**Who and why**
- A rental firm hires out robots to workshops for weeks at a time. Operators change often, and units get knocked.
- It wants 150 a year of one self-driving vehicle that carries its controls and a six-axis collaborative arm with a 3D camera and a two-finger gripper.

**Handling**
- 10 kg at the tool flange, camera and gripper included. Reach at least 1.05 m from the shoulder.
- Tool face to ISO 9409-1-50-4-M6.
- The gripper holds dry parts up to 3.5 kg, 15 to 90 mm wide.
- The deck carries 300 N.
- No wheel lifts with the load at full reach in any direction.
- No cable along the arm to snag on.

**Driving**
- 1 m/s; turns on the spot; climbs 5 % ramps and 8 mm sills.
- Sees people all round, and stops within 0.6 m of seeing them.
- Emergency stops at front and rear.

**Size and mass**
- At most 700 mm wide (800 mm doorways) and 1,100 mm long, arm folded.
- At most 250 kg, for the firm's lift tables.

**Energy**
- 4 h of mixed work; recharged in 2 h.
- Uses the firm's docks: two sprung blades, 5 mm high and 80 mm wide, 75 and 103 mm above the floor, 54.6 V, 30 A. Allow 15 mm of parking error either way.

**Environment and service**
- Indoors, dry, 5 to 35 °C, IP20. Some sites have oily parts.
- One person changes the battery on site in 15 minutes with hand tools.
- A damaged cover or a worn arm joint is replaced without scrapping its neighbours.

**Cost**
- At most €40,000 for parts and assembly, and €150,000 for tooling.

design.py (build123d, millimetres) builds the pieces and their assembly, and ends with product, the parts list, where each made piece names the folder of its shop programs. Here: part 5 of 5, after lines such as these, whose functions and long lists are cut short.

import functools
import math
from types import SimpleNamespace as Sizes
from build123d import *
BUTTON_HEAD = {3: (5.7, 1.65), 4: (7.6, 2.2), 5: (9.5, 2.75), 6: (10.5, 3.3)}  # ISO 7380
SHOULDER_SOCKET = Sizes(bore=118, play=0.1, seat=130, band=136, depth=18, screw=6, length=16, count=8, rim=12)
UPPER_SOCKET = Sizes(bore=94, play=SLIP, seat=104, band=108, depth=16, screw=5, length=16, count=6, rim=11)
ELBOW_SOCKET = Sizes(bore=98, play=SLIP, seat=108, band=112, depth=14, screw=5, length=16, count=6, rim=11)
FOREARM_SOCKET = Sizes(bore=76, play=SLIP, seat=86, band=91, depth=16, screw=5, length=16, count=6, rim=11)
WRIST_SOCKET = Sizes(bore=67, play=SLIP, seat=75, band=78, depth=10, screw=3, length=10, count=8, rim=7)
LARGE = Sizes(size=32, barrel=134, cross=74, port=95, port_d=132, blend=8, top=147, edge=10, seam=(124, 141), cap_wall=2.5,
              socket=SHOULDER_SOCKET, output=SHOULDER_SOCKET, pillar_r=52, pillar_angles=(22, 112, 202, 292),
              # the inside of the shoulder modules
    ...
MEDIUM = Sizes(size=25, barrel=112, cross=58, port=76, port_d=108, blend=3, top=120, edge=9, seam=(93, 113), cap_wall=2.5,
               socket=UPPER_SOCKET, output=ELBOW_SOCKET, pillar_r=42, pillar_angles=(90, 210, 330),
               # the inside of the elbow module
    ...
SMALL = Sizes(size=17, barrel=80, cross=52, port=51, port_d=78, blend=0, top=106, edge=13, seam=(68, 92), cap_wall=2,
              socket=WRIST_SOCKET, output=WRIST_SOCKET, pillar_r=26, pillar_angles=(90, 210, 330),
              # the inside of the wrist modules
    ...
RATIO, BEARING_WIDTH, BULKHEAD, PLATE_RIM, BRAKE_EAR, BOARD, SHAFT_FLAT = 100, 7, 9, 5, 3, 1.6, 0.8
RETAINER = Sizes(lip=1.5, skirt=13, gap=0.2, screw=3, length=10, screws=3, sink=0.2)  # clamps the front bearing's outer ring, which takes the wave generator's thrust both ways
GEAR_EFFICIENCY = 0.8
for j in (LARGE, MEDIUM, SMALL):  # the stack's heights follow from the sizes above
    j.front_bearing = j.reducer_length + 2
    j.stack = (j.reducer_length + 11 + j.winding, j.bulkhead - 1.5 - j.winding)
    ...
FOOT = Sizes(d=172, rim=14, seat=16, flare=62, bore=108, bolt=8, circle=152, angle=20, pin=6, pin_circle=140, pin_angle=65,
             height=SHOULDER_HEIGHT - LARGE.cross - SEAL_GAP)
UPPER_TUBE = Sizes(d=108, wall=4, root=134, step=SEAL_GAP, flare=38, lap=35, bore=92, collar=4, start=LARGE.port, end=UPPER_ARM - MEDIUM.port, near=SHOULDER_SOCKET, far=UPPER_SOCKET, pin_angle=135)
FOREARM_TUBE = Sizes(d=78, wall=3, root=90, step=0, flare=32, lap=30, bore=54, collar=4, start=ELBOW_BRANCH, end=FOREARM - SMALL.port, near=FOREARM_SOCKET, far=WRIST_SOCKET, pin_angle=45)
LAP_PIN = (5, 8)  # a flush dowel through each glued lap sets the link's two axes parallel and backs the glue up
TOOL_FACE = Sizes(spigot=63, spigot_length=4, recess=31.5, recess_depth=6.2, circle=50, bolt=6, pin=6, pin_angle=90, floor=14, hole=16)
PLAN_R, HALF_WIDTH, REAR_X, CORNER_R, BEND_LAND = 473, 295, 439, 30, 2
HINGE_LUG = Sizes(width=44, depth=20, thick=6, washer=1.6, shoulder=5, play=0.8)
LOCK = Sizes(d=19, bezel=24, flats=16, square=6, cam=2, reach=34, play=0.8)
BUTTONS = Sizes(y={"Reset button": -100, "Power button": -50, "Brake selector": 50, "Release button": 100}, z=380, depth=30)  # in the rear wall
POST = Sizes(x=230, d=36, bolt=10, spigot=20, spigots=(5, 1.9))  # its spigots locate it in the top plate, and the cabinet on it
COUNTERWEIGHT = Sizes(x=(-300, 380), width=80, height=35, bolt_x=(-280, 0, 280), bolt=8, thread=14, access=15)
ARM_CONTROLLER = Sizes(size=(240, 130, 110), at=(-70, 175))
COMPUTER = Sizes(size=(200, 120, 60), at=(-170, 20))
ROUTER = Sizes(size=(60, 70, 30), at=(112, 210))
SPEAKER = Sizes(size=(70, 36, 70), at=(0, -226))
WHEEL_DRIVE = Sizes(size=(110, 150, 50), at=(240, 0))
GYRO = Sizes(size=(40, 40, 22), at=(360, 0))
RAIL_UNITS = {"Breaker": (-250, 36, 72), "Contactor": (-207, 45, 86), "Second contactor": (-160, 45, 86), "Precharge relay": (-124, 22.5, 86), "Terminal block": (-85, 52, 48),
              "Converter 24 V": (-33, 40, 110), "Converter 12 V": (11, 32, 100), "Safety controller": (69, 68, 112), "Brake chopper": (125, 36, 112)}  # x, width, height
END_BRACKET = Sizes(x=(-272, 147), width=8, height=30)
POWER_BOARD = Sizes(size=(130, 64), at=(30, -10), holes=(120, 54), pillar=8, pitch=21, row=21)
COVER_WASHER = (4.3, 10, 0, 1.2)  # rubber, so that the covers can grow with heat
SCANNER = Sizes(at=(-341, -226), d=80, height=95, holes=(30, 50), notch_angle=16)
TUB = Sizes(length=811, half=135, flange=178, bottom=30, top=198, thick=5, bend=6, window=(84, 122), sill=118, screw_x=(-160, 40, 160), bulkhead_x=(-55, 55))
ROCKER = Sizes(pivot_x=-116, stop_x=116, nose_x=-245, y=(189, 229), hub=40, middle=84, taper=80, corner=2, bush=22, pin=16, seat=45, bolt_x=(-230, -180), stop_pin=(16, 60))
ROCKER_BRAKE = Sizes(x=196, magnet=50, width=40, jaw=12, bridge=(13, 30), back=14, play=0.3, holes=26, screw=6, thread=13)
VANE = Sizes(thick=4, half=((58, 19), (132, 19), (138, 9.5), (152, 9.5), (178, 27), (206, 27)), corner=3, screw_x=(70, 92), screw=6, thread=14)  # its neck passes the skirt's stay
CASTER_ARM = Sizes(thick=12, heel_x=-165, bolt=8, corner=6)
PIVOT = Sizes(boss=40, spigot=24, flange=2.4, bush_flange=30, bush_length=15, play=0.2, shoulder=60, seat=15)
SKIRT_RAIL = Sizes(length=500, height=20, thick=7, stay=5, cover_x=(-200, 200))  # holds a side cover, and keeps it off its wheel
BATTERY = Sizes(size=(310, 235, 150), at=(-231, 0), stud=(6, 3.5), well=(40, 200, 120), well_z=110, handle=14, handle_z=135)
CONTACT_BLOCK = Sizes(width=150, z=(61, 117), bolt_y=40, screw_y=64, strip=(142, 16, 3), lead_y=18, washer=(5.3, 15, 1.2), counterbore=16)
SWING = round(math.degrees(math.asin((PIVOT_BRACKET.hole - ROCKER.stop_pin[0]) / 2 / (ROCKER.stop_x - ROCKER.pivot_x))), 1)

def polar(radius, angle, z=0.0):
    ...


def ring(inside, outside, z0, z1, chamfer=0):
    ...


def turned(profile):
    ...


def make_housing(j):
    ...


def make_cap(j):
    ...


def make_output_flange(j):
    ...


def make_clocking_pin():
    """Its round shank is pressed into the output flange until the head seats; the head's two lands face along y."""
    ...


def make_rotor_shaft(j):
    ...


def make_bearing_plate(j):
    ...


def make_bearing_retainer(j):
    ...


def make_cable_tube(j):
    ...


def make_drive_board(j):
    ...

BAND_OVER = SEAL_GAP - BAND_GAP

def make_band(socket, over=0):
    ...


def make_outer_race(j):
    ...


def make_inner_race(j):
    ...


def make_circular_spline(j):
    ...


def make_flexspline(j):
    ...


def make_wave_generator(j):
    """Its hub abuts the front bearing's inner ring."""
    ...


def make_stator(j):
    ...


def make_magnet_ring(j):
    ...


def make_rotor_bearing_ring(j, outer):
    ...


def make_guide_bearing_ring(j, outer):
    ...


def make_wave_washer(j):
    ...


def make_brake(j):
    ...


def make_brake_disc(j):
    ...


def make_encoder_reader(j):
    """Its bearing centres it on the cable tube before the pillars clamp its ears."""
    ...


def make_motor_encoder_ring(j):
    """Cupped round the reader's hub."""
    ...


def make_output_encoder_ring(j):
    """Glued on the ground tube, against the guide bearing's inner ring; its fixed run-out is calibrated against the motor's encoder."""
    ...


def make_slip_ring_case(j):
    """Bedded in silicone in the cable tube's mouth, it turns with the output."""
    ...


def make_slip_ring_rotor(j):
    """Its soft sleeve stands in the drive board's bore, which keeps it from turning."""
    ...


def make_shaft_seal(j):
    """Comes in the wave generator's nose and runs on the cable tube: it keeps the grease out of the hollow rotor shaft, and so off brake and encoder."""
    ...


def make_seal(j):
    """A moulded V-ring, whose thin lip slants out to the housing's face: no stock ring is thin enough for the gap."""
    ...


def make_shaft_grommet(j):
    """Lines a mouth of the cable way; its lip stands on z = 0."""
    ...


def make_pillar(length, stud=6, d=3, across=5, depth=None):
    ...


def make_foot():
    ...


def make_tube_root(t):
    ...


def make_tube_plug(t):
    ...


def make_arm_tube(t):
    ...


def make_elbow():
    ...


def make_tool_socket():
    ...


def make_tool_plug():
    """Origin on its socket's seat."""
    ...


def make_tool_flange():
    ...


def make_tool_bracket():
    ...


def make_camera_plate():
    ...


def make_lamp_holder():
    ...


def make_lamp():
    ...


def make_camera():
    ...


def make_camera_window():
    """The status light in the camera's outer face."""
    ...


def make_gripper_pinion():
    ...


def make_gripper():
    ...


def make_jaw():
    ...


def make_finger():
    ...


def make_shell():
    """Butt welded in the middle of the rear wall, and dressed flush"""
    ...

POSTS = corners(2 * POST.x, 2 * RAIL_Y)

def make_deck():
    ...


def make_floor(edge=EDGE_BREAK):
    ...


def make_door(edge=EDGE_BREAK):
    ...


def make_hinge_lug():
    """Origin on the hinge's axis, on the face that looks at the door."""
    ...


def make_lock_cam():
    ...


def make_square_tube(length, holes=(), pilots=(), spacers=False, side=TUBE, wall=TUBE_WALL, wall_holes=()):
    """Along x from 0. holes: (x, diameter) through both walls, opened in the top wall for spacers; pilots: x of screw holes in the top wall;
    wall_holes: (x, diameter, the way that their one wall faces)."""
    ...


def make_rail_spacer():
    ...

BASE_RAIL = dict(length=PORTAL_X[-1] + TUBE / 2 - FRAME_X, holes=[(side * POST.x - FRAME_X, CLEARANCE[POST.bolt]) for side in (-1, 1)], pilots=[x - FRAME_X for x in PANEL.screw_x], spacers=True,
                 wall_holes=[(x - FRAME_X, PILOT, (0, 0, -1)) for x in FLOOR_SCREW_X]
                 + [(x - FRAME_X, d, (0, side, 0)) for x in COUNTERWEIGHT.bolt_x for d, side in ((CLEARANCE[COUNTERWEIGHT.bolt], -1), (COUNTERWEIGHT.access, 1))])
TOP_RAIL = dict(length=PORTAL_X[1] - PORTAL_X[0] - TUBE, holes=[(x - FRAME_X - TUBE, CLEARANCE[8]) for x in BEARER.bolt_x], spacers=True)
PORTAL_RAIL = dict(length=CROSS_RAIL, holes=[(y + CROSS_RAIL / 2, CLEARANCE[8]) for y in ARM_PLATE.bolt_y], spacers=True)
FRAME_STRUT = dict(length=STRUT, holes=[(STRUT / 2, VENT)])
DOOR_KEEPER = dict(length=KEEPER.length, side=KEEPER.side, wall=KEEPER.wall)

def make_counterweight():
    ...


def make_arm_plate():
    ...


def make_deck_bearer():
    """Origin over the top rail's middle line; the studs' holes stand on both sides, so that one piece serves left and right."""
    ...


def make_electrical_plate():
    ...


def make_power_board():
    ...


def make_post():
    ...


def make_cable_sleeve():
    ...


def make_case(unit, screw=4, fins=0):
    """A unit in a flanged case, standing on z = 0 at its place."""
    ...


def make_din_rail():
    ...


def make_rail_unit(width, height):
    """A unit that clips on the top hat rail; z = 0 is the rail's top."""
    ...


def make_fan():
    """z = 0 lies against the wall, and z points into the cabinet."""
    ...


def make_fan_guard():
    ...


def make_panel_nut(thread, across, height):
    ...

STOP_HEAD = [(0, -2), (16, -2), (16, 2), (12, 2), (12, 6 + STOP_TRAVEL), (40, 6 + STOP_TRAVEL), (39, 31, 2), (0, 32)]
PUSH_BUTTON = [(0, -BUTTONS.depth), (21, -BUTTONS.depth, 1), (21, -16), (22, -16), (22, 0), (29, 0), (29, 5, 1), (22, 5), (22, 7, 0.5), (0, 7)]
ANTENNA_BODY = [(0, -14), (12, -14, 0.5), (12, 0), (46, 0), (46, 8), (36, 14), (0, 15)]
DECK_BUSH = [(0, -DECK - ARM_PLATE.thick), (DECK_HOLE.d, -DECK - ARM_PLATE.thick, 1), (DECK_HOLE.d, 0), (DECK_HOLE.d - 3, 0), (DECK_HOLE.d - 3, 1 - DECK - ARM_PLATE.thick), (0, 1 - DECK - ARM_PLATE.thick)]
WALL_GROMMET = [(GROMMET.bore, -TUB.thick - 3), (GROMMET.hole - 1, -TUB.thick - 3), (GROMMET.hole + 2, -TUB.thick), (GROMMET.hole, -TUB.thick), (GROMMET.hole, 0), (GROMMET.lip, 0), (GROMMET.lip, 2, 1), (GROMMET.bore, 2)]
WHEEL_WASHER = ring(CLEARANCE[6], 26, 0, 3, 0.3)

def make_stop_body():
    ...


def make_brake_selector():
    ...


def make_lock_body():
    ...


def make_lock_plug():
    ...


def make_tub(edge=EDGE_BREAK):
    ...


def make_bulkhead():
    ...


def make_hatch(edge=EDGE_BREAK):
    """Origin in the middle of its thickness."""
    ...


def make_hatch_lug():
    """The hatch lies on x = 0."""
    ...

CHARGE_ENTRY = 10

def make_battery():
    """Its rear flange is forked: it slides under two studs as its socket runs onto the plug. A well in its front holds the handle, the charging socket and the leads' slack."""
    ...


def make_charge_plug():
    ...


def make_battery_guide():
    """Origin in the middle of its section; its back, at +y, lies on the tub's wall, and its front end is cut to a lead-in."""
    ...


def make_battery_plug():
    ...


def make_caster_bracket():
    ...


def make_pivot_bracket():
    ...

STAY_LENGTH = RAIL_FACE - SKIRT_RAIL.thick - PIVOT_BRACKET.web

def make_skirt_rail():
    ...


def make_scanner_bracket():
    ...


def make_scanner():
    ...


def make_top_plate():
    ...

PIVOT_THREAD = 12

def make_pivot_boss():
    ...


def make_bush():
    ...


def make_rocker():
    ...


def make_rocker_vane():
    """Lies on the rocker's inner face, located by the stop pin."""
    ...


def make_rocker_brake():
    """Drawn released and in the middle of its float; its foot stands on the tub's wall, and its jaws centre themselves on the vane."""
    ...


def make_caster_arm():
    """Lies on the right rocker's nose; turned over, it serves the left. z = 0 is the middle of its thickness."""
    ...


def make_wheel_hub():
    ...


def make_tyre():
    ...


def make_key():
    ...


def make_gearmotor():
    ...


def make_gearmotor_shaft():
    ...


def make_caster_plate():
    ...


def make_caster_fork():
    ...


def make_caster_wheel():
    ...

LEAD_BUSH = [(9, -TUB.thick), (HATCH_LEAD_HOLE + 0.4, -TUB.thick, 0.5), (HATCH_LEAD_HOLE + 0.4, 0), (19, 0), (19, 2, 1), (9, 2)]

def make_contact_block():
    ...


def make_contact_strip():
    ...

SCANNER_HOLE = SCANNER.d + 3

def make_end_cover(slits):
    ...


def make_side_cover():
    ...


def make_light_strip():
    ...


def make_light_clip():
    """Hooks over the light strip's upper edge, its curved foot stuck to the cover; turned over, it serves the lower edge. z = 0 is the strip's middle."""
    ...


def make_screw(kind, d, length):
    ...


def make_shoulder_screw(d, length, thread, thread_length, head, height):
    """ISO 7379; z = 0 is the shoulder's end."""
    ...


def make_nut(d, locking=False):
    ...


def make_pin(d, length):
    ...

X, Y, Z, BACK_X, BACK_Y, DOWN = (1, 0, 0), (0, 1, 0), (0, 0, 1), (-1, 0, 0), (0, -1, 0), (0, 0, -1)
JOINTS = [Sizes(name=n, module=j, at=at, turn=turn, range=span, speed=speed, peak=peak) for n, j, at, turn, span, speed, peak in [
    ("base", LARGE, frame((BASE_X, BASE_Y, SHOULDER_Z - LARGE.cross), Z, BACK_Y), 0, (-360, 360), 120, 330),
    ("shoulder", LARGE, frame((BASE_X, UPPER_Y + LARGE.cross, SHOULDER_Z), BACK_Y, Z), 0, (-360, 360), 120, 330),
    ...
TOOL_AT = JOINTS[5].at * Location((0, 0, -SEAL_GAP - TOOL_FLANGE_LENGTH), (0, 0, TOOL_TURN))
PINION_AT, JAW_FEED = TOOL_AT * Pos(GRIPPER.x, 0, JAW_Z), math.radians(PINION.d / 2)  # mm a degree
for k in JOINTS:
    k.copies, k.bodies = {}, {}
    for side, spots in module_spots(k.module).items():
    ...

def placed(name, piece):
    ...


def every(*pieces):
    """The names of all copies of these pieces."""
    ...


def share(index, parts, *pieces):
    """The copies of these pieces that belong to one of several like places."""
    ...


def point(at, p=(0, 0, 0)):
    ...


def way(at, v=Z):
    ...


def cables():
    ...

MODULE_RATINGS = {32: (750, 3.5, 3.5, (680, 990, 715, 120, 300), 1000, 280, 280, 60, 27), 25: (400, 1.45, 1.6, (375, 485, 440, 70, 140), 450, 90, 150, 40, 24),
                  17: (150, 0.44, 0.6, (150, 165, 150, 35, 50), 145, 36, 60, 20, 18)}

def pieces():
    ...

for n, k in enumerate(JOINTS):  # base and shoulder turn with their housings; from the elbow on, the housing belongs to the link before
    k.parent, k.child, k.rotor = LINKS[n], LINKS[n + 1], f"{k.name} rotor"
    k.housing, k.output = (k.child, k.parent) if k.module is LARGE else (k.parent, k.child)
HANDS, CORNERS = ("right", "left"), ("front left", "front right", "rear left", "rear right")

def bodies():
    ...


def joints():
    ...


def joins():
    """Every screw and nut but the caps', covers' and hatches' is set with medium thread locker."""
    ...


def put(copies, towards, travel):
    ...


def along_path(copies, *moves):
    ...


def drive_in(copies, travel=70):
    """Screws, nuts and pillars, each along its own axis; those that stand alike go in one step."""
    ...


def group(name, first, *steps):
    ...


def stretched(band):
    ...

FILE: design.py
def module_steps(k):
    """Up to the encoder, with the leads in the shaft; the board waits until the next module's riser is threaded."""
    c, cap_end, out_end, far = k.copies, way(k.at), way(k.at, DOWN), k.module.top + 20
    front, rear = zip(c["Rotor bearing inner ring"], c["Rotor bearing outer ring"])
    cable_way = [put(c["Slip ring case"] + c["Slip ring rotor"], cap_end, far)] if k.module is SMALL else []
    cable_way += [put(grommet, end, 40) for grommet, end in zip(c["Shaft grommet"], (out_end, cap_end))]  # slit, so that they go round the leads once the plugs are through
    return [group(f"{k.name} front bearing", c["Bearing plate"], put(list(front), cap_end, 30), put(c["Bearing retainer"], cap_end, 30), *drive_in(c["Retainer screw"], 30)),
            group(f"{k.name} rotor set", c["Rotor shaft"], put(c["Magnet ring"], cap_end, far), put(list(rear), cap_end, far), put(f"@{k.name} front bearing", out_end, far)),
            group(f"{k.name} output set", c["Output flange"], put(c["Cable tube"], cap_end, 30), put(c["Clocking pin"], cap_end, 30), put(c["Seal"], cap_end, far)),
            group(f"{k.name} reader", c["Encoder reader"], put(c["Guide bearing inner ring"] + c["Guide bearing outer ring"], cap_end, 20)),
            group(f"{k.name} module", c["Housing"], put(c["Wave washer"], out_end, far), put(c["Stator"], out_end, far), put(f"@{k.name} rotor set", out_end, far),
                  put([c[part][0] for part in ("Output bearing outer ring", "Output bearing inner ring", "Circular spline", "Flexspline", "Wave generator", "Shaft seal")], out_end, far), *drive_in(c["Reducer bolt"]),
                  put(f"@{k.name} output set", out_end, far), *drive_in(c["Output bolt"]), put(c["Brake"] + c["Brake disc"], cap_end, far), *drive_in(c["Brake pillar"]),
                  put(c["Motor encoder ring"], cap_end, far), put(f"@{k.name} reader", cap_end, far), put(c["Output encoder ring"], cap_end, far), *drive_in(c["Board pillar"]), *cable_way)]


def closing_steps(k):
    c, cap_end = k.copies, way(k.at)
    return [put(c["Drive board"], cap_end, 45), *drive_in(c["Cap pillar"], 45), put(c["Cap"], cap_end, 45), *drive_in(c["Cap screw"], 30)]


def arm_steps():
    base, shoulder, elbow, wrist_1, wrist_2, wrist_3 = (f"@{k.name} module" for k in JOINTS)
    fixed = lambda screws, band: [*drive_in(screws, 25), stretched(band)]
    tubes = [group(limb.lower() + " tube set", f"{limb} root-1", put(f"{limb} tube-1", towards, 60), put(f"{limb} plug-1", towards, 60), *drive_in(share(n, 2, "Lap pin"), 20))
             for n, (limb, towards) in enumerate((("Upper arm", Z), ("Forearm", BACK_X)))]
    return [*(step for k in JOINTS for step in module_steps(k)), *tubes, group("wired flange", "Tool flange-1", *drive_in(every("Tool socket", "Gripper socket"), 30)),
            group("arm", base, put(shoulder, BACK_Y, 60), *fixed(share(1, 3, "Shoulder socket screw"), "Shoulder band-2"),
                  put("@upper arm tube set", Z, 60), *fixed(share(2, 3, "Shoulder socket screw"), "Upper arm root band-1"),
                  put(elbow, Z, 60), *fixed(share(0, 3, "Elbow socket screw"), "Upper arm band-1"), put("Elbow-1", Y, 60), *fixed(share(1, 3, "Elbow socket screw"), "Elbow band-1"),
                  put("@forearm tube set", BACK_X, 60), *fixed(share(2, 3, "Elbow socket screw"), "Forearm root band-1"),
                  put(wrist_1, BACK_X, 60), *fixed(share(0, 4, "Wrist socket screw"), "Wrist band-1"), put(wrist_2, BACK_Y, 60), *fixed(share(1, 4, "Wrist socket screw"), "Wrist band-2"),
                  put(wrist_3, BACK_X, 60), *fixed(share(2, 4, "Wrist socket screw"), "Wrist band-3"), put("@wired flange", DOWN, 60), *drive_in(share(3, 4, "Wrist socket screw"), 25)),
            put(every("Foot pin"), Z, 40), put("Foot-1", Z, 40), *drive_in(every("Foot bolt"), 120), put("@arm", Z, 60), *fixed(share(0, 3, "Shoulder socket screw"), "Shoulder band-1"),
            *(step for k in JOINTS for step in closing_steps(k)),  # once the harness is threaded
            group("tooling", "Tool bracket-1", put("Tool pin-1", Z, 30), put("Camera plate-1", way(TOOL_AT, BACK_X), 30), *drive_in(every("Camera plate bolt")),
                  put(every("Camera", "Camera window"), way(TOOL_AT, BACK_X), 30), *drive_in(every("Camera screw")), put(every("Gripper", "Gripper pinion", "Jaw"), DOWN, 30), *drive_in(every("Gripper bolt")),
                  put(every("Finger"), DOWN, 30), *drive_in(every("Finger screw"))),
            put("@tooling", DOWN, 40), *drive_in(every("Tool bolt"), 150), put("Lamp holder-1", DOWN, 30), *drive_in(every("Holder screw")), put("Lamp-1", DOWN, 30), *drive_in(every("Lamp screw")),
            *drive_in(every("Tool plug", "Gripper plug", "Lamp plug"), 20)]


def vehicle_steps():
    """Battery, hatches and covers go in level, so they come out again under the cabinet; a hexagon key reaches the covers' upper screws through the slot, and the side covers' lower ones from outside."""
    past_scanner = Vector(polar(SCANNER_HOLE * 0.6, SCANNER.notch_angle))
    end_cover = lambda name, side: along_path([name], tuple(round(side * v, 1) for v in past_scanner), (side * 200, 0, 0))
    steps = [group("chassis", "Tub-1", put(every("Bulkhead"), Z, 180), *(put(share(n, 2, *names), towards, 60) for names in (("Pivot boss", "Caster bracket"), ("Pivot bracket",)) for n, towards in enumerate((Y, BACK_Y))),
                   *(put(share(n, 2, "Hatch lug"), towards, 30) for n, towards in enumerate((BACK_X, X)))),
             {"put": ["@chassis"]}, put(every("Battery guide"), BACK_X, 340), *drive_in(every("Guide screw"), 40)]
    for n in range(2):
        mine = functools.partial(share, n, 2)
        steps += [group(f"scanner set {n + 1}", mine("Scanner bracket"), put(mine("Scanner"), Z, 20), *drive_in(mine("Scanner screw"))), put(f"@scanner set {n + 1}", (Y, BACK_Y)[n], 160)]
    steps += drive_in(every("Scanner bracket screw"), 160)
    for n, (hand, outward, inward) in enumerate(zip(HANDS, (Y, BACK_Y), (BACK_Y, Y))):
        mine = functools.partial(share, n, 2)
        steps += [group(f"{hand} tyred wheel", mine("Wheel hub"), {"put": mine("Tyre"), "in_place": "poured"}),  # vulcanised on the hub in a press
                  group(f"{hand} drive", mine("Rocker"), put(mine("Bush")[0], inward, 30), put(mine("Bush")[1], outward, 30), put(mine("Stop pin"), inward, 50),
                        put(mine("Rocker vane"), inward, 40), *drive_in(mine("Vane screw")),
                        put(mine("Caster arm"), Z, 20), *drive_in(mine("Caster arm bolt")), put(mine("Gear motor", "Gear motor shaft"), inward, 80), *drive_in(mine("Gear motor bolt")),
                        put(mine("Key"), X, 20), put(f"@{hand} tyred wheel", outward, 60), put(mine("Wheel washer"), outward, 40), *drive_in(mine("Wheel screw"))),
                  put(f"@{hand} drive", outward, 260), *drive_in(mine("Pivot screw"), 90), put(mine("Rocker brake"), DOWN, 90), *drive_in(mine("Rocker brake screw"), 40)]
    return steps + [
        *(put(share(n, 4, "Caster plate", "Caster fork", "Caster wheel"), DOWN, 110) for n in range(4)), *drive_in(every("Caster bolt"), 110), *drive_in(every("Wall grommet"), 30),
        *drive_in(every("Skirt stay"), 120), put("Skirt rail-1", Y, 20), put("Skirt rail-2", BACK_Y, 20), *drive_in(every("Skirt rail screw"), 30),
        put(every("Battery plug", "Wheel drive", "Gyroscope"), Z, 180), *drive_in(every("Battery stud", "Tub unit screw"), 180), *drive_in(every("Plug screw"), 370),
        put("Top plate-1", Z, 70), *drive_in(every("Top plate screw")), put(every("Post", "Cable sleeve"), Z, 70), put("Battery-1", BACK_X, 370), *drive_in(every("Battery bolt"), 180),
        along_path(["Charge plug-1"], (0, CHARGE_ENTRY + 5, 0), (-100, 0, 0)),
        group("charging hatch", "Hatch-1", put(every("Lead bush"), X, 50), put("Contact block-1", BACK_X, 30), put(every("Block washer"), BACK_X, 40), *drive_in(every("Block bolt")),
              put(every("Contact strip"), BACK_X, 20), *drive_in(every("Strip screw"))),
        put("@charging hatch", BACK_X, 60), put("Hatch-2", X, 60), *drive_in(every("Hatch screw"), 30),
        group("clipped strip", "Light strip-1", put("Light clip-1", Z, 20), put("Light clip-2", DOWN, 20)),
        group("lit cover", "Front cover-1", put("@clipped strip", X, 180)), end_cover("@lit cover", -1), end_cover("Rear cover-1", 1),
        put("Side cover-1", BACK_Y, 120), put("Side cover-2", Y, 120), *drive_in(every("Cover washer"), 60), *drive_in(every("Cover screw"))]


def cabinet_steps():
    units = [put(name, BACK_X, 480) for name in ("End bracket-2", *every(*RAIL_UNITS)[::-1], "End bracket-1")]
    from_below = lambda names, *moves: along_path(names, *moves, (0, 0, -420))
    return [group("frame", every("Base rail"), put(every("Rail spacer")[:len(POSTS)], Z, 50), put(every("Frame nut"), Z, 20), put(every("Strut")[:2], Z, 60), put(every("Strut")[2:], Z, 30), put(every("Portal rail"), Z, 30), put(every("Top rail"), Z, 60),
                  put(every("Rail spacer")[len(POSTS):], Z, 50)),
            group("wired plate", "Electrical plate-1", put("Mounting rail-1", Z, 20), put(every("Arm controller", "Computer", "Router", "Speaker"), Z, 20), *drive_in(every("Unit screw"), 130),
                  *drive_in(every("Power board pillar")), put("Power board-1", Z, 130), *drive_in(every("Power board screw")), *units),
            group("studded deck", "Deck-1", put(every("Deck stud"), Z, 40)), group("welded hood", "Shell-1", put(every("Hinge lug", "Door keeper"), Y, 60), put("@studded deck", Z, 40)),
            *(group(f"guarded fan {n + 1}", share(n, 2, "Fan"), put(share(n, 2, "Fan guard"), BACK_X, 20), *drive_in(share(n, 2, "Guard screw"))) for n in range(2)),
            group("door set", "Door-1", put(every("Lock body", "Lock plug"), BACK_Y, 40), *drive_in(every("Lock nut"))),
            group("hood", "@welded hood", put(every("Hinge washer"), Y, 40), put("@door set", BACK_Y, 60),
                  *(from_below([name], (0, 0, rise), (0, 60, 0)) for name, rise in zip(every("Hinge screw"), (20, -20))), *(from_below([name], (0, 30, 0)) for name in every("Lock cam", "Cam screw")),
                  put(share(0, 2, "Stop button body", "Stop button head"), BACK_X, 70), put(every(*BUTTONS.y, "Antenna"), X, 70), *drive_in(every("Button nut")[:-1] + every("Antenna nut")),
                  put("@guarded fan 1", BACK_X, 40), put("@guarded fan 2", BACK_X, 40), *drive_in(every("Fan screw"))),
            group("cabinet", "@frame", along_path(["@wired plate"], (0, 0, 15), (0, -600, 0)), *drive_in(every("Panel screw")),
                  put(every("Arm plate", "Deck bearer"), Z, 30), *drive_in(every("Plate bolt")), along_path(every("Plate nut"), (0, 0, -25), (-50, 0, 0), (0, -600, 0)),
                  put("@hood", Z, 400), *(from_below(share(n, 2, "Deck nut"), (0, 0, -30), (0, side * 67, 0)) for n, side in enumerate((-1, 1))),
                  put(share(1, 2, "Stop button body", "Stop button head"), X, 70), from_below(every("Button nut")[-1:], (-110, 0, 0)),  # it would not pass the frame with the hood
                  put("Counterweight-1", DOWN, 60), *drive_in(every("Counterweight bolt")), put("Floor-1", DOWN, 30), *drive_in(every("Floor screw"))),
            put("@cabinet", Z, 30), *drive_in(every("Post bolt"), 200), put("Deck bush-1", Z, 40)]  # the vehicle stands on a lift table, open underneath


if __name__ == "__main__":
    assembly = Compound(children=[
        # vehicle
        *placed("Tub", make_tub()),  # Tub
        *placed("Bulkhead", make_bulkhead()),  # Bulkhead
        *placed("Caster bracket", make_caster_bracket()),  # Caster bracket
        *placed("Pivot boss", make_pivot_boss()),  # Pivot boss
        *placed("Caster plate", make_caster_plate()),  # Caster plate
        *placed("Caster fork", make_caster_fork()),  # Caster fork
        *placed("Caster wheel", make_caster_wheel()),  # Caster wheel
        *placed("Caster bolt", make_screw("ISO4762", 6, 10)),  # Caster bolt
        *placed("Rocker", make_rocker()),  # Rocker
        *placed("Bush", make_bush()),  # Bush
        *placed("Pivot screw", make_shoulder_screw(ROCKER.pin, PIVOT.shoulder, PIVOT_THREAD, 18, 24, 11)),  # Pivot screw
        *placed("Gear motor", make_gearmotor()),  # Gear motor
        *placed("Gear motor shaft", make_gearmotor_shaft()),  # Gear motor shaft
        *placed("Gear motor bolt", make_screw("ISO4762", 5, 20)),  # Gear motor bolt
        *placed("Key", make_key()),  # Key
        *placed("Wheel hub", make_wheel_hub()),  # Wheel hub
        *placed("Tyre", make_tyre()),  # Tyre
        *placed("Wheel washer", turned(WHEEL_WASHER)),  # Wheel washer
        *placed("Wheel screw", make_screw("ISO4762", 6, 16)),  # Wheel screw
        *placed("Pivot bracket", make_pivot_bracket()),  # Pivot bracket
        *placed("Stop pin", make_pin(*ROCKER.stop_pin)),  # Stop pin
        *placed("Rocker vane", make_rocker_vane()),  # Rocker vane
        *placed("Vane screw", make_screw("ISO4762", VANE.screw, 16)),  # Vane screw
        *placed("Rocker brake", make_rocker_brake()),  # Rocker brake
        *placed("Rocker brake screw", make_screw("ISO4762", ROCKER_BRAKE.screw, 16)),  # Rocker brake screw
        *placed("Caster arm", make_caster_arm()),  # Caster arm
        *placed("Caster arm bolt", make_screw("ISO4762", CASTER_ARM.bolt, 50)),  # Caster arm bolt
        *placed("Skirt stay", make_pillar(STAY_LENGTH, 8, SKIRT_RAIL.stay, 8, 10)),  # Skirt stay
        *placed("Skirt rail", make_skirt_rail()),  # Skirt rail
        *placed("Skirt rail screw", make_screw("ISO10642", SKIRT_RAIL.stay, 16)),  # Skirt rail screw
        *placed("Battery guide", make_battery_guide()),  # Battery guide
        *placed("Guide screw", make_screw("ISO7380", 4, 16)),  # Guide screw
        *placed("Charge plug", make_charge_plug()),  # Charge plug
        *placed("Hatch", make_hatch()),  # Hatch
        *placed("Hatch lug", make_hatch_lug()),  # Hatch lug
        *placed("Hatch screw", make_screw("ISO7380", 5, 12)),  # Hatch screw
        *placed("Battery plug", make_battery_plug()),  # Battery plug
        *placed("Plug screw", make_screw("ISO7380", 5, 10)),  # Plug screw
        *placed("Battery", make_battery()),  # Battery
        *placed("Battery bolt", make_screw("ISO4762", 5, 8)),  # Battery bolt
        *placed("Battery stud", make_shoulder_screw(*BATTERY.stud, 5, TUB.thick, 10, 4.5)),  # Battery stud
        *placed("Wheel drive", make_case(WHEEL_DRIVE, fins=12)),  # Wheel drive
        *placed("Gyroscope", make_case(GYRO)),  # Gyroscope
        *placed("Tub unit screw", make_screw("ISO7380", 4, 8)),  # Tub unit screw
        *placed("Contact block", make_contact_block()),  # Contact block
        *placed("Block washer", turned(ring(*CONTACT_BLOCK.washer[:2], 0, CONTACT_BLOCK.washer[2]))),  # Block washer
        *placed("Block bolt", make_screw("ISO4762", 5, 20)),  # Block bolt
        *placed("Lead bush", turned(LEAD_BUSH)),  # Lead bush
        *placed("Contact strip", make_contact_strip()),  # Contact strip
        *placed("Strip screw", make_screw("ISO10642", 4, 12)),  # Strip screw
        *placed("Scanner bracket", make_scanner_bracket()),  # Scanner bracket
        *placed("Scanner", make_scanner()),  # Scanner
        *placed("Scanner screw", make_screw("ISO7380", 4, 10)),  # Scanner screw
        *placed("Scanner bracket screw", make_screw("ISO7380", 5, 10)),  # Scanner bracket screw
        *placed("Wall grommet", turned(WALL_GROMMET)),  # Wall grommet
        *placed("Top plate", make_top_plate()),  # Top plate
        *placed("Top plate screw", make_screw("ISO7380", 5, 12)),  # Top plate screw
        *placed("Post", make_post()),  # Post
        *placed("Post bolt", make_screw("ISO4762", 10, 120)),  # Post bolt
        *placed("Cable sleeve", make_cable_sleeve()),  # Cable sleeve
        *placed("Front cover", make_end_cover(slits=True)),  # Front cover
        *placed("Rear cover", make_end_cover(slits=False)),  # Rear cover
        *placed("Side cover", make_side_cover()),  # Side cover
        *placed("Light strip", make_light_strip()),  # Light strip
        *placed("Light clip", make_light_clip()),  # Light clip
        *placed("Cover washer", turned(ring(*COVER_WASHER))),  # Cover washer
        *placed("Cover screw", make_screw("ISO7380", 4, 10)),  # Cover screw
        # cabinet
        *placed("Floor", make_floor()),  # Floor
        *placed("Floor screw", make_screw("TAPPING", 4.8, 13)),  # Floor screw
        *placed("Counterweight", make_counterweight()),  # Counterweight
        *placed("Counterweight bolt", make_screw("ISO4762", COUNTERWEIGHT.bolt, 16)),  # Counterweight bolt
        *placed("Base rail", make_square_tube(**BASE_RAIL)),  # Base rail
        *placed("Top rail", make_square_tube(**TOP_RAIL)),  # Top rail
        *placed("Strut", make_square_tube(**FRAME_STRUT)),  # Strut
        *placed("Portal rail", make_square_tube(**PORTAL_RAIL)),  # Portal rail
        *placed("Rail spacer", make_rail_spacer()),  # Rail spacer
        *placed("Frame nut", make_nut(POST.bolt)),  # Frame nut
        *placed("Arm plate", make_arm_plate()),  # Arm plate
        *placed("Deck bearer", make_deck_bearer()),  # Deck bearer
        *placed("Plate bolt", make_screw("ISO4762", 8, 55)),  # Plate bolt
        *placed("Plate nut", make_nut(8)),  # Plate nut
        *placed("Electrical plate", make_electrical_plate()),  # Electrical plate
        *placed("Panel screw", make_screw("TAPPING", 4.8, 13)),  # Panel screw
        *placed("Arm controller", make_case(ARM_CONTROLLER, fins=10)),  # Arm controller
        *placed("Computer", make_case(COMPUTER, fins=10)),  # Computer
        *placed("Router", make_case(ROUTER)),  # Router
        *placed("Speaker", make_case(SPEAKER)),  # Speaker
        *placed("Unit screw", make_screw("ISO7380", 4, 8)),  # Unit screw
        *placed("Mounting rail", make_din_rail()),  # Mounting rail
        *placed("Breaker", make_rail_unit(*RAIL_UNITS["Breaker"][1:])),  # Breaker
        *placed("Contactor", make_rail_unit(*RAIL_UNITS["Contactor"][1:])),  # Contactor
        *placed("Second contactor", make_rail_unit(*RAIL_UNITS["Second contactor"][1:])),  # Second contactor
        *placed("Precharge relay", make_rail_unit(*RAIL_UNITS["Precharge relay"][1:])),  # Precharge relay
        *placed("Terminal block", make_rail_unit(*RAIL_UNITS["Terminal block"][1:])),  # Terminal block
        *placed("Converter 24 V", make_rail_unit(*RAIL_UNITS["Converter 24 V"][1:])),  # Converter 24 V
        *placed("Converter 12 V", make_rail_unit(*RAIL_UNITS["Converter 12 V"][1:])),  # Converter 12 V
        *placed("Safety controller", make_rail_unit(*RAIL_UNITS["Safety controller"][1:])),  # Safety controller
        *placed("Brake chopper", make_rail_unit(*RAIL_UNITS["Brake chopper"][1:])),  # Brake chopper
        *placed("End bracket", make_rail_unit(END_BRACKET.width, END_BRACKET.height)),  # End bracket
        *placed("Power board pillar", make_pillar(POWER_BOARD.pillar)),  # Power board pillar
        *placed("Power board", make_power_board()),  # Power board
        *placed("Power board screw", make_screw("ISO7380", 3, 6)),  # Power board screw
        *placed("Shell", make_shell()),  # Shell
        *placed("Deck", make_deck()),  # Deck
        *placed("Deck stud", turned([(0, 0), (5, 0), (5, 25, 0.6), (0, 25)])),  # Deck stud
        *placed("Deck nut", make_nut(5)),  # Deck nut
        *placed("Deck bush", turned(DECK_BUSH)),  # Deck bush
        *placed("Door", make_door()),  # Door
        *placed("Hinge lug", make_hinge_lug()),  # Hinge lug
        *placed("Hinge washer", turned(ring(6.4, 12, 0, HINGE_LUG.washer))),  # Hinge washer
        *placed("Hinge screw", make_shoulder_screw(6, HINGE_LUG.shoulder, 5, HINGE_LUG.thick, 10, 4.5)),  # Hinge screw
        *placed("Door keeper", make_square_tube(**DOOR_KEEPER)),  # Door keeper
        *placed("Lock body", make_lock_body()),  # Lock body
        *placed("Lock plug", make_lock_plug()),  # Lock plug
        *placed("Lock nut", make_panel_nut(LOCK.d, 22, 4)),  # Lock nut
        *placed("Lock cam", make_lock_cam()),  # Lock cam
        *placed("Cam screw", make_screw("ISO7380", 4, 8)),  # Cam screw
        *placed("Stop button body", make_stop_body()),  # Stop button body
        *placed("Stop button head", turned(STOP_HEAD)),  # Stop button head
        *placed("Reset button", turned(PUSH_BUTTON)),  # Reset button
        *placed("Power button", turned(PUSH_BUTTON)),  # Power button
        *placed("Brake selector", make_brake_selector()),  # Brake selector
        *placed("Release button", turned(PUSH_BUTTON)),  # Release button
        *placed("Button nut", make_panel_nut(22, 27, 6)),  # Button nut
        *placed("Antenna", turned(ANTENNA_BODY)),  # Antenna
        *placed("Antenna nut", make_panel_nut(12, 17, 4)),  # Antenna nut
        *placed("Fan", make_fan()),  # Fan
        *placed("Fan screw", make_screw("ISO7380", 4, 10)),  # Fan screw
        *placed("Fan guard", make_fan_guard()),  # Fan guard
        *placed("Guard screw", make_screw("ISO7380", 4, 10)),  # Guard screw
        # links
        *placed("Foot", make_foot()),  # Foot
        *placed("Foot bolt", make_screw("ISO4762", 8, 30)),  # Foot bolt
        *placed("Foot pin", make_pin(FOOT.pin, 20)),  # Foot pin
        *placed("Upper arm root", make_tube_root(UPPER_TUBE)),  # Upper arm root
        *placed("Upper arm tube", make_arm_tube(UPPER_TUBE)),  # Upper arm tube
        *placed("Upper arm plug", make_tube_plug(UPPER_TUBE)),  # Upper arm plug
        *placed("Elbow", make_elbow()),  # Elbow
        *placed("Forearm root", make_tube_root(FOREARM_TUBE)),  # Forearm root
        *placed("Forearm tube", make_arm_tube(FOREARM_TUBE)),  # Forearm tube
        *placed("Forearm plug", make_tube_plug(FOREARM_TUBE)),  # Forearm plug
        *placed("Lap pin", make_pin(*LAP_PIN)),  # Lap pin
        *placed("Shoulder socket screw", make_screw("ISO10642", SHOULDER_SOCKET.screw, SHOULDER_SOCKET.length)),  # Shoulder socket screw
        *placed("Elbow socket screw", make_screw("ISO10642", ELBOW_SOCKET.screw, ELBOW_SOCKET.length)),  # Elbow socket screw
        *placed("Wrist socket screw", make_screw("ISO10642", WRIST_SOCKET.screw, WRIST_SOCKET.length)),  # Wrist socket screw
        *placed("Shoulder band", make_band(SHOULDER_SOCKET, BAND_OVER)),  # Shoulder band
        *placed("Upper arm root band", make_band(SHOULDER_SOCKET, BAND_OVER)),  # Upper arm root band
        *placed("Upper arm band", make_band(UPPER_SOCKET)),  # Upper arm band
        *placed("Elbow band", make_band(ELBOW_SOCKET, BAND_OVER)),  # Elbow band
        *placed("Forearm root band", make_band(FOREARM_SOCKET)),  # Forearm root band
        *placed("Wrist band", make_band(WRIST_SOCKET)),  # Wrist band
        # joint modules, size 32
        *placed("Housing 32", make_housing(LARGE)),  # Housing 32
        *placed("Cap 32", make_cap(LARGE)),  # Cap 32
        *placed("Output flange 32", make_output_flange(LARGE)),  # Output flange 32
        *placed("Cable tube 32", make_cable_tube(LARGE)),  # Cable tube 32
        *placed("Rotor shaft 32", make_rotor_shaft(LARGE)),  # Rotor shaft 32
        *placed("Bearing plate 32", make_bearing_plate(LARGE)),  # Bearing plate 32
        *placed("Bearing retainer 32", make_bearing_retainer(LARGE)),  # Bearing retainer 32
        *placed("Retainer screw 32", make_screw("ISO10642", RETAINER.screw, RETAINER.length)),  # Retainer screw 32
        *placed("Drive board 32", make_drive_board(LARGE)),  # Drive board 32
        *placed("Output bearing outer ring 32", make_outer_race(LARGE)),  # Output bearing outer ring 32
        *placed("Output bearing inner ring 32", make_inner_race(LARGE)),  # Output bearing inner ring 32
        *placed("Circular spline 32", make_circular_spline(LARGE)),  # Circular spline 32
        *placed("Flexspline 32", make_flexspline(LARGE)),  # Flexspline 32
        *placed("Wave generator 32", make_wave_generator(LARGE)),  # Wave generator 32
        *placed("Stator 32", make_stator(LARGE)),  # Stator 32
        *placed("Magnet ring 32", make_magnet_ring(LARGE)),  # Magnet ring 32
        *placed("Wave washer 32", make_wave_washer(LARGE)),  # Wave washer 32
        *placed("Brake 32", make_brake(LARGE)),  # Brake 32
        *placed("Brake disc 32", make_brake_disc(LARGE)),  # Brake disc 32
        *placed("Base brake", make_brake(LARGE)),  # Base brake
        *placed("Base brake disc", make_brake_disc(LARGE)),  # Base brake disc
        *placed("Encoder reader 32", make_encoder_reader(LARGE)),  # Encoder reader 32
        *placed("Motor encoder ring 32", make_motor_encoder_ring(LARGE)),  # Motor encoder ring 32
        *placed("Output encoder ring 32", make_output_encoder_ring(LARGE)),  # Output encoder ring 32
        *placed("Seal 32", make_seal(LARGE)),  # Seal 32
        *placed("Shaft seal 32", make_shaft_seal(LARGE)),  # Shaft seal 32
        *placed("Shaft grommet 32", make_shaft_grommet(LARGE)),  # Shaft grommet 32
        *placed("Rotor bearing outer ring 32", make_rotor_bearing_ring(LARGE, outer=True)),  # Rotor bearing outer ring 32
        *placed("Rotor bearing inner ring 32", make_rotor_bearing_ring(LARGE, outer=False)),  # Rotor bearing inner ring 32
        *placed("Guide bearing outer ring 32", make_guide_bearing_ring(LARGE, outer=True)),  # Guide bearing outer ring 32
        *placed("Guide bearing inner ring 32", make_guide_bearing_ring(LARGE, outer=False)),  # Guide bearing inner ring 32
        *placed("Reducer bolt 32", make_screw("ISO4762", LARGE.bolt, LARGE.bolt_length)),  # Reducer bolt 32
        *placed("Output bolt 32", make_screw("ISO4762", LARGE.out_bolt, LARGE.out_length)),  # Output bolt 32
        *placed("Clocking pin 32", make_clocking_pin()),  # Clocking pin 32
        *placed("Brake pillar 32", make_pillar(LARGE.pillars[0], stud=8)),  # Brake pillar 32

        *placed("Board pillar 32", make_pillar(LARGE.pillars[1])),  # Board pillar 32
        *placed("Cap pillar 32", make_pillar(LARGE.pillars[2])),  # Cap pillar 32
        *placed("Cap screw 32", make_screw("ISO7380", 3, 8)),  # Cap screw 32
        # joint modules, size 25
        *placed("Housing 25", make_housing(MEDIUM)),  # Housing 25
        *placed("Cap 25", make_cap(MEDIUM)),  # Cap 25
        *placed("Output flange 25", make_output_flange(MEDIUM)),  # Output flange 25
        *placed("Cable tube 25", make_cable_tube(MEDIUM)),  # Cable tube 25
        *placed("Rotor shaft 25", make_rotor_shaft(MEDIUM)),  # Rotor shaft 25
        *placed("Bearing plate 25", make_bearing_plate(MEDIUM)),  # Bearing plate 25
        *placed("Bearing retainer 25", make_bearing_retainer(MEDIUM)),  # Bearing retainer 25
        *placed("Retainer screw 25", make_screw("ISO10642", RETAINER.screw, RETAINER.length)),  # Retainer screw 25
        *placed("Drive board 25", make_drive_board(MEDIUM)),  # Drive board 25
        *placed("Output bearing outer ring 25", make_outer_race(MEDIUM)),  # Output bearing outer ring 25
        *placed("Output bearing inner ring 25", make_inner_race(MEDIUM)),  # Output bearing inner ring 25
        *placed("Circular spline 25", make_circular_spline(MEDIUM)),  # Circular spline 25
        *placed("Flexspline 25", make_flexspline(MEDIUM)),  # Flexspline 25
        *placed("Wave generator 25", make_wave_generator(MEDIUM)),  # Wave generator 25
        *placed("Stator 25", make_stator(MEDIUM)),  # Stator 25
        *placed("Magnet ring 25", make_magnet_ring(MEDIUM)),  # Magnet ring 25
        *placed("Wave washer 25", make_wave_washer(MEDIUM)),  # Wave washer 25
        *placed("Brake 25", make_brake(MEDIUM)),  # Brake 25
        *placed("Brake disc 25", make_brake_disc(MEDIUM)),  # Brake disc 25
        *placed("Encoder reader 25", make_encoder_reader(MEDIUM)),  # Encoder reader 25
        *placed("Motor encoder ring 25", make_motor_encoder_ring(MEDIUM)),  # Motor encoder ring 25
        *placed("Output encoder ring 25", make_output_encoder_ring(MEDIUM)),  # Output encoder ring 25
        *placed("Seal 25", make_seal(MEDIUM)),  # Seal 25
        *placed("Shaft seal 25", make_shaft_seal(MEDIUM)),  # Shaft seal 25
        *placed("Shaft grommet 25", make_shaft_grommet(MEDIUM)),  # Shaft grommet 25
        *placed("Rotor bearing outer ring 25", make_rotor_bearing_ring(MEDIUM, outer=True)),  # Rotor bearing outer ring 25
        *placed("Rotor bearing inner ring 25", make_rotor_bearing_ring(MEDIUM, outer=False)),  # Rotor bearing inner ring 25
        *placed("Guide bearing outer ring 25", make_guide_bearing_ring(MEDIUM, outer=True)),  # Guide bearing outer ring 25
        *placed("Guide bearing inner ring 25", make_guide_bearing_ring(MEDIUM, outer=False)),  # Guide bearing inner ring 25
        *placed("Reducer bolt 25", make_screw("ISO4762", MEDIUM.bolt, MEDIUM.bolt_length)),  # Reducer bolt 25
        *placed("Output bolt 25", make_screw("ISO4762", MEDIUM.out_bolt, MEDIUM.out_length)),  # Output bolt 25
        *placed("Clocking pin 25", make_clocking_pin()),  # Clocking pin 25
        *placed("Brake pillar 25", make_pillar(MEDIUM.pillars[0], stud=8)),  # Brake pillar 25
        *placed("Board pillar 25", make_pillar(MEDIUM.pillars[1])),  # Board pillar 25
        *placed("Cap pillar 25", make_pillar(MEDIUM.pillars[2])),  # Cap pillar 25
        *placed("Cap screw 25", make_screw("ISO7380", 3, 8)),  # Cap screw 25
        # joint modules, size 17
        *placed("Housing 17", make_housing(SMALL)),  # Housing 17
        *placed("Cap 17", make_cap(SMALL)),  # Cap 17
        *placed("Output flange 17", make_output_flange(SMALL)),  # Output flange 17
        *placed("Cable tube 17", make_cable_tube(SMALL)),  # Cable tube 17
        *placed("Rotor shaft 17", make_rotor_shaft(SMALL)),  # Rotor shaft 17
        *placed("Bearing plate 17", make_bearing_plate(SMALL)),  # Bearing plate 17
        *placed("Bearing retainer 17", make_bearing_retainer(SMALL)),  # Bearing retainer 17
        *placed("Retainer screw 17", make_screw("ISO10642", RETAINER.screw, RETAINER.length)),  # Retainer screw 17
        *placed("Drive board 17", make_drive_board(SMALL)),  # Drive board 17
        *placed("Output bearing outer ring 17", make_outer_race(SMALL)),  # Output bearing outer ring 17
        *placed("Output bearing inner ring 17", make_inner_race(SMALL)),  # Output bearing inner ring 17
        *placed("Circular spline 17", make_circular_spline(SMALL)),  # Circular spline 17
        *placed("Flexspline 17", make_flexspline(SMALL)),  # Flexspline 17
        *placed("Wave generator 17", make_wave_generator(SMALL)),  # Wave generator 17
        *placed("Stator 17", make_stator(SMALL)),  # Stator 17
        *placed("Magnet ring 17", make_magnet_ring(SMALL)),  # Magnet ring 17
        *placed("Wave washer 17", make_wave_washer(SMALL)),  # Wave washer 17
        *placed("Brake 17", make_brake(SMALL)),  # Brake 17
        *placed("Brake disc 17", make_brake_disc(SMALL)),  # Brake disc 17
        *placed("Encoder reader 17", make_encoder_reader(SMALL)),  # Encoder reader 17
        *placed("Motor encoder ring 17", make_motor_encoder_ring(SMALL)),  # Motor encoder ring 17
        *placed("Output encoder ring 17", make_output_encoder_ring(SMALL)),  # Output encoder ring 17
        *placed("Seal 17", make_seal(SMALL)),  # Seal 17
        *placed("Shaft seal 17", make_shaft_seal(SMALL)),  # Shaft seal 17
        *placed("Shaft grommet 17", make_shaft_grommet(SMALL)),  # Shaft grommet 17
        *placed("Slip ring case 17", make_slip_ring_case(SMALL)),  # Slip ring case 17
        *placed("Slip ring rotor 17", make_slip_ring_rotor(SMALL)),  # Slip ring rotor 17
        *placed("Rotor bearing outer ring 17", make_rotor_bearing_ring(SMALL, outer=True)),  # Rotor bearing outer ring 17
        *placed("Rotor bearing inner ring 17", make_rotor_bearing_ring(SMALL, outer=False)),  # Rotor bearing inner ring 17
        *placed("Guide bearing outer ring 17", make_guide_bearing_ring(SMALL, outer=True)),  # Guide bearing outer ring 17
        *placed("Guide bearing inner ring 17", make_guide_bearing_ring(SMALL, outer=False)),  # Guide bearing inner ring 17
        *placed("Reducer bolt 17", make_screw("ISO4762", SMALL.bolt, SMALL.bolt_length)),  # Reducer bolt 17
        *placed("Output bolt 17", make_screw("ISO4762", SMALL.out_bolt, SMALL.out_length)),  # Output bolt 17
        *placed("Clocking pin 17", make_clocking_pin()),  # Clocking pin 17
        *placed("Brake pillar 17", make_pillar(SMALL.pillars[0], stud=8)),  # Brake pillar 17
        *placed("Board pillar 17", make_pillar(SMALL.pillars[1])),  # Board pillar 17
        *placed("Cap pillar 17", make_pillar(SMALL.pillars[2])),  # Cap pillar 17
        *placed("Cap screw 17", make_screw("ISO7380", 3, 8)),  # Cap screw 17
        # tooling
        *placed("Tool flange", make_tool_flange()),  # Tool flange
        *placed("Tool socket", make_tool_socket()),  # Tool socket
        *placed("Tool plug", make_tool_plug()),  # Tool plug
        *placed("Gripper socket", make_tool_socket()),  # Gripper socket
        *placed("Gripper plug", make_tool_plug()),  # Gripper plug
        *placed("Lamp plug", make_tool_plug()),  # Lamp plug
        *placed("Tool pin", make_pin(TOOL_FACE.pin, 12)),  # Tool pin
        *placed("Tool bracket", make_tool_bracket()),  # Tool bracket
        *placed("Tool bolt", make_screw("ISO4762", 6, 16)),  # Tool bolt
        *placed("Camera plate", make_camera_plate()),  # Camera plate
        *placed("Camera plate bolt", make_screw("ISO4762", 5, 12)),  # Camera plate bolt
        *placed("Camera", make_camera()),  # Camera
        *placed("Camera window", make_camera_window()),  # Camera window
        *placed("Camera screw", make_screw("ISO4762", 4, 10)),  # Camera screw
        *placed("Lamp holder", make_lamp_holder()),  # Lamp holder
        *placed("Holder screw", make_screw("ISO7380", 4, 12)),  # Holder screw
        *placed("Lamp", make_lamp()),  # Lamp
        *placed("Lamp screw", make_screw("ISO7380", 4, 12)),  # Lamp screw
        *placed("Gripper", make_gripper()),  # Gripper
        *placed("Gripper bolt", make_screw("ISO4762", 4, 30)),  # Gripper bolt
        *placed("Gripper pinion", make_gripper_pinion()),  # Gripper pinion
        *placed("Jaw", make_jaw()),  # Jaw
        *placed("Finger", make_finger()),  # Finger
        *placed("Finger screw", make_screw("ISO4762", 3, 10)),  # Finger screw
    ])

    product = {
        "name": "Mobile manipulator", "yearly": 150, "pieces": pieces(), "bodies": bodies(), "joins": joins(), "joints": joints(),
        "stops": [*({"joint": f"{hand} rocker", "at": side * SWING, "between": [f"Stop pin-{n + 1}", f"Pivot bracket-{n + 2}"]} for n, hand in enumerate(HANDS) for side in (1, -1)),
                  {"joint": "door", "at": 0, "between": ["Door-1", "Door keeper-1"]}, {"joint": "door", "at": 99, "between": ["Door-1", "Shell-1"]}],
        "couples": [*({"follows": k.rotor, "drive": k.name, "ratio": RATIO if k.module is LARGE else -RATIO, "between": k.copies["Wave generator"] + k.copies["Flexspline"], "unit": True} for k in JOINTS),
                    *({"follows": f"jaw {n}", "drive": "gripper", "ratio": JAW_FEED, "between": [f"Jaw-{n}", "Gripper pinion-1"], "unit": True} for n in (1, 2))],
        "drives": [*({"joint": k.name, "by": k.copies["Stator"] + k.copies["Magnet ring"], "rated": round(MODULE_RATINGS[k.module.size][1] * RATIO * GEAR_EFFICIENCY),
                      "peak": k.peak, "speed": k.speed, "brake": True} for k in JOINTS),
                   *({"joint": f"{hand} wheel", "by": share(n, 2, "Gear motor", "Gear motor shaft"), "rated": 24, "peak": 40, "speed": 764, "brake": True} for n, hand in enumerate(HANDS)),
                   {"joint": "gripper", "by": ["Gripper-1", "Gripper pinion-1"], "rated": 1.2, "peak": 1.68, "speed": 480, "brake": True}],  # 100 and 140 N on each jaw, at 50 mm a second
        "tools": [{"on": "Tool flange-1", "at": point(TOOL_AT), "payload_kg": 10}],
        # The arm travels folded, and each tyre then bears 450 N. It works only while the rocker brakes and caster locks are shut: with 10 kg at full reach, 450 N m then hold the rear
        # down ahead (300 N on the deck's nose included), 290 to the rear and 150 to the side. A rocker brake holds 187 N m, of which 60 are asked at rest and 100 in a stop.
        # Tyres and locked casters hold 290 N m of yaw in the worst pose; the base brake slips at 200 N m, or 250 with the gear's friction, and the controller keeps the base joint's torque under 180 N m
        "rolls": {"along": BACK_X, "wheels": [*([f"{hand} wheel", f"Tyre-{n + 1}"] for n, hand in enumerate(HANDS)), *([f"{corner} caster", f"Caster wheel-{n + 1}"] for n, corner in enumerate(CORNERS))]},
        "cables": cables(), "order": vehicle_steps() + cabinet_steps() + arm_steps(),
        "show": [{"move": {"roll": 400}, "seconds": 1.2},
                 {"move": {"base": 12, "shoulder": -8, "elbow": 52, "wrist 1": 44, "wrist 3": 106}, "seconds": 1.3},
                 {"move": {"gripper": 400}, "seconds": 0.5},
                 {"move": {"base": 0, "shoulder": 0, "elbow": 0, "wrist 1": 0, "wrist 3": 0}, "seconds": 1},
                 {"move": {"base": -90, "shoulder": 30, "elbow": -10, "wrist 1": -40, "wrist 2": 35, "wrist 3": 20}, "seconds": 1.5},
                 {"move": {"gripper": 0}, "seconds": 0.5}],
        "carries": [{"on": ["Deck-1"], "newtons": 300}],
        "spec": {"size": [None, 2 * (HALF_WIDTH + COVER_WASHER[3] + BUTTON_HEAD[4][1]), None], "grams": 210000, "volts": 48, "watts": 1800, "ip": 20, "mates": [["Tool flange-1", "PCD 50"]]}}
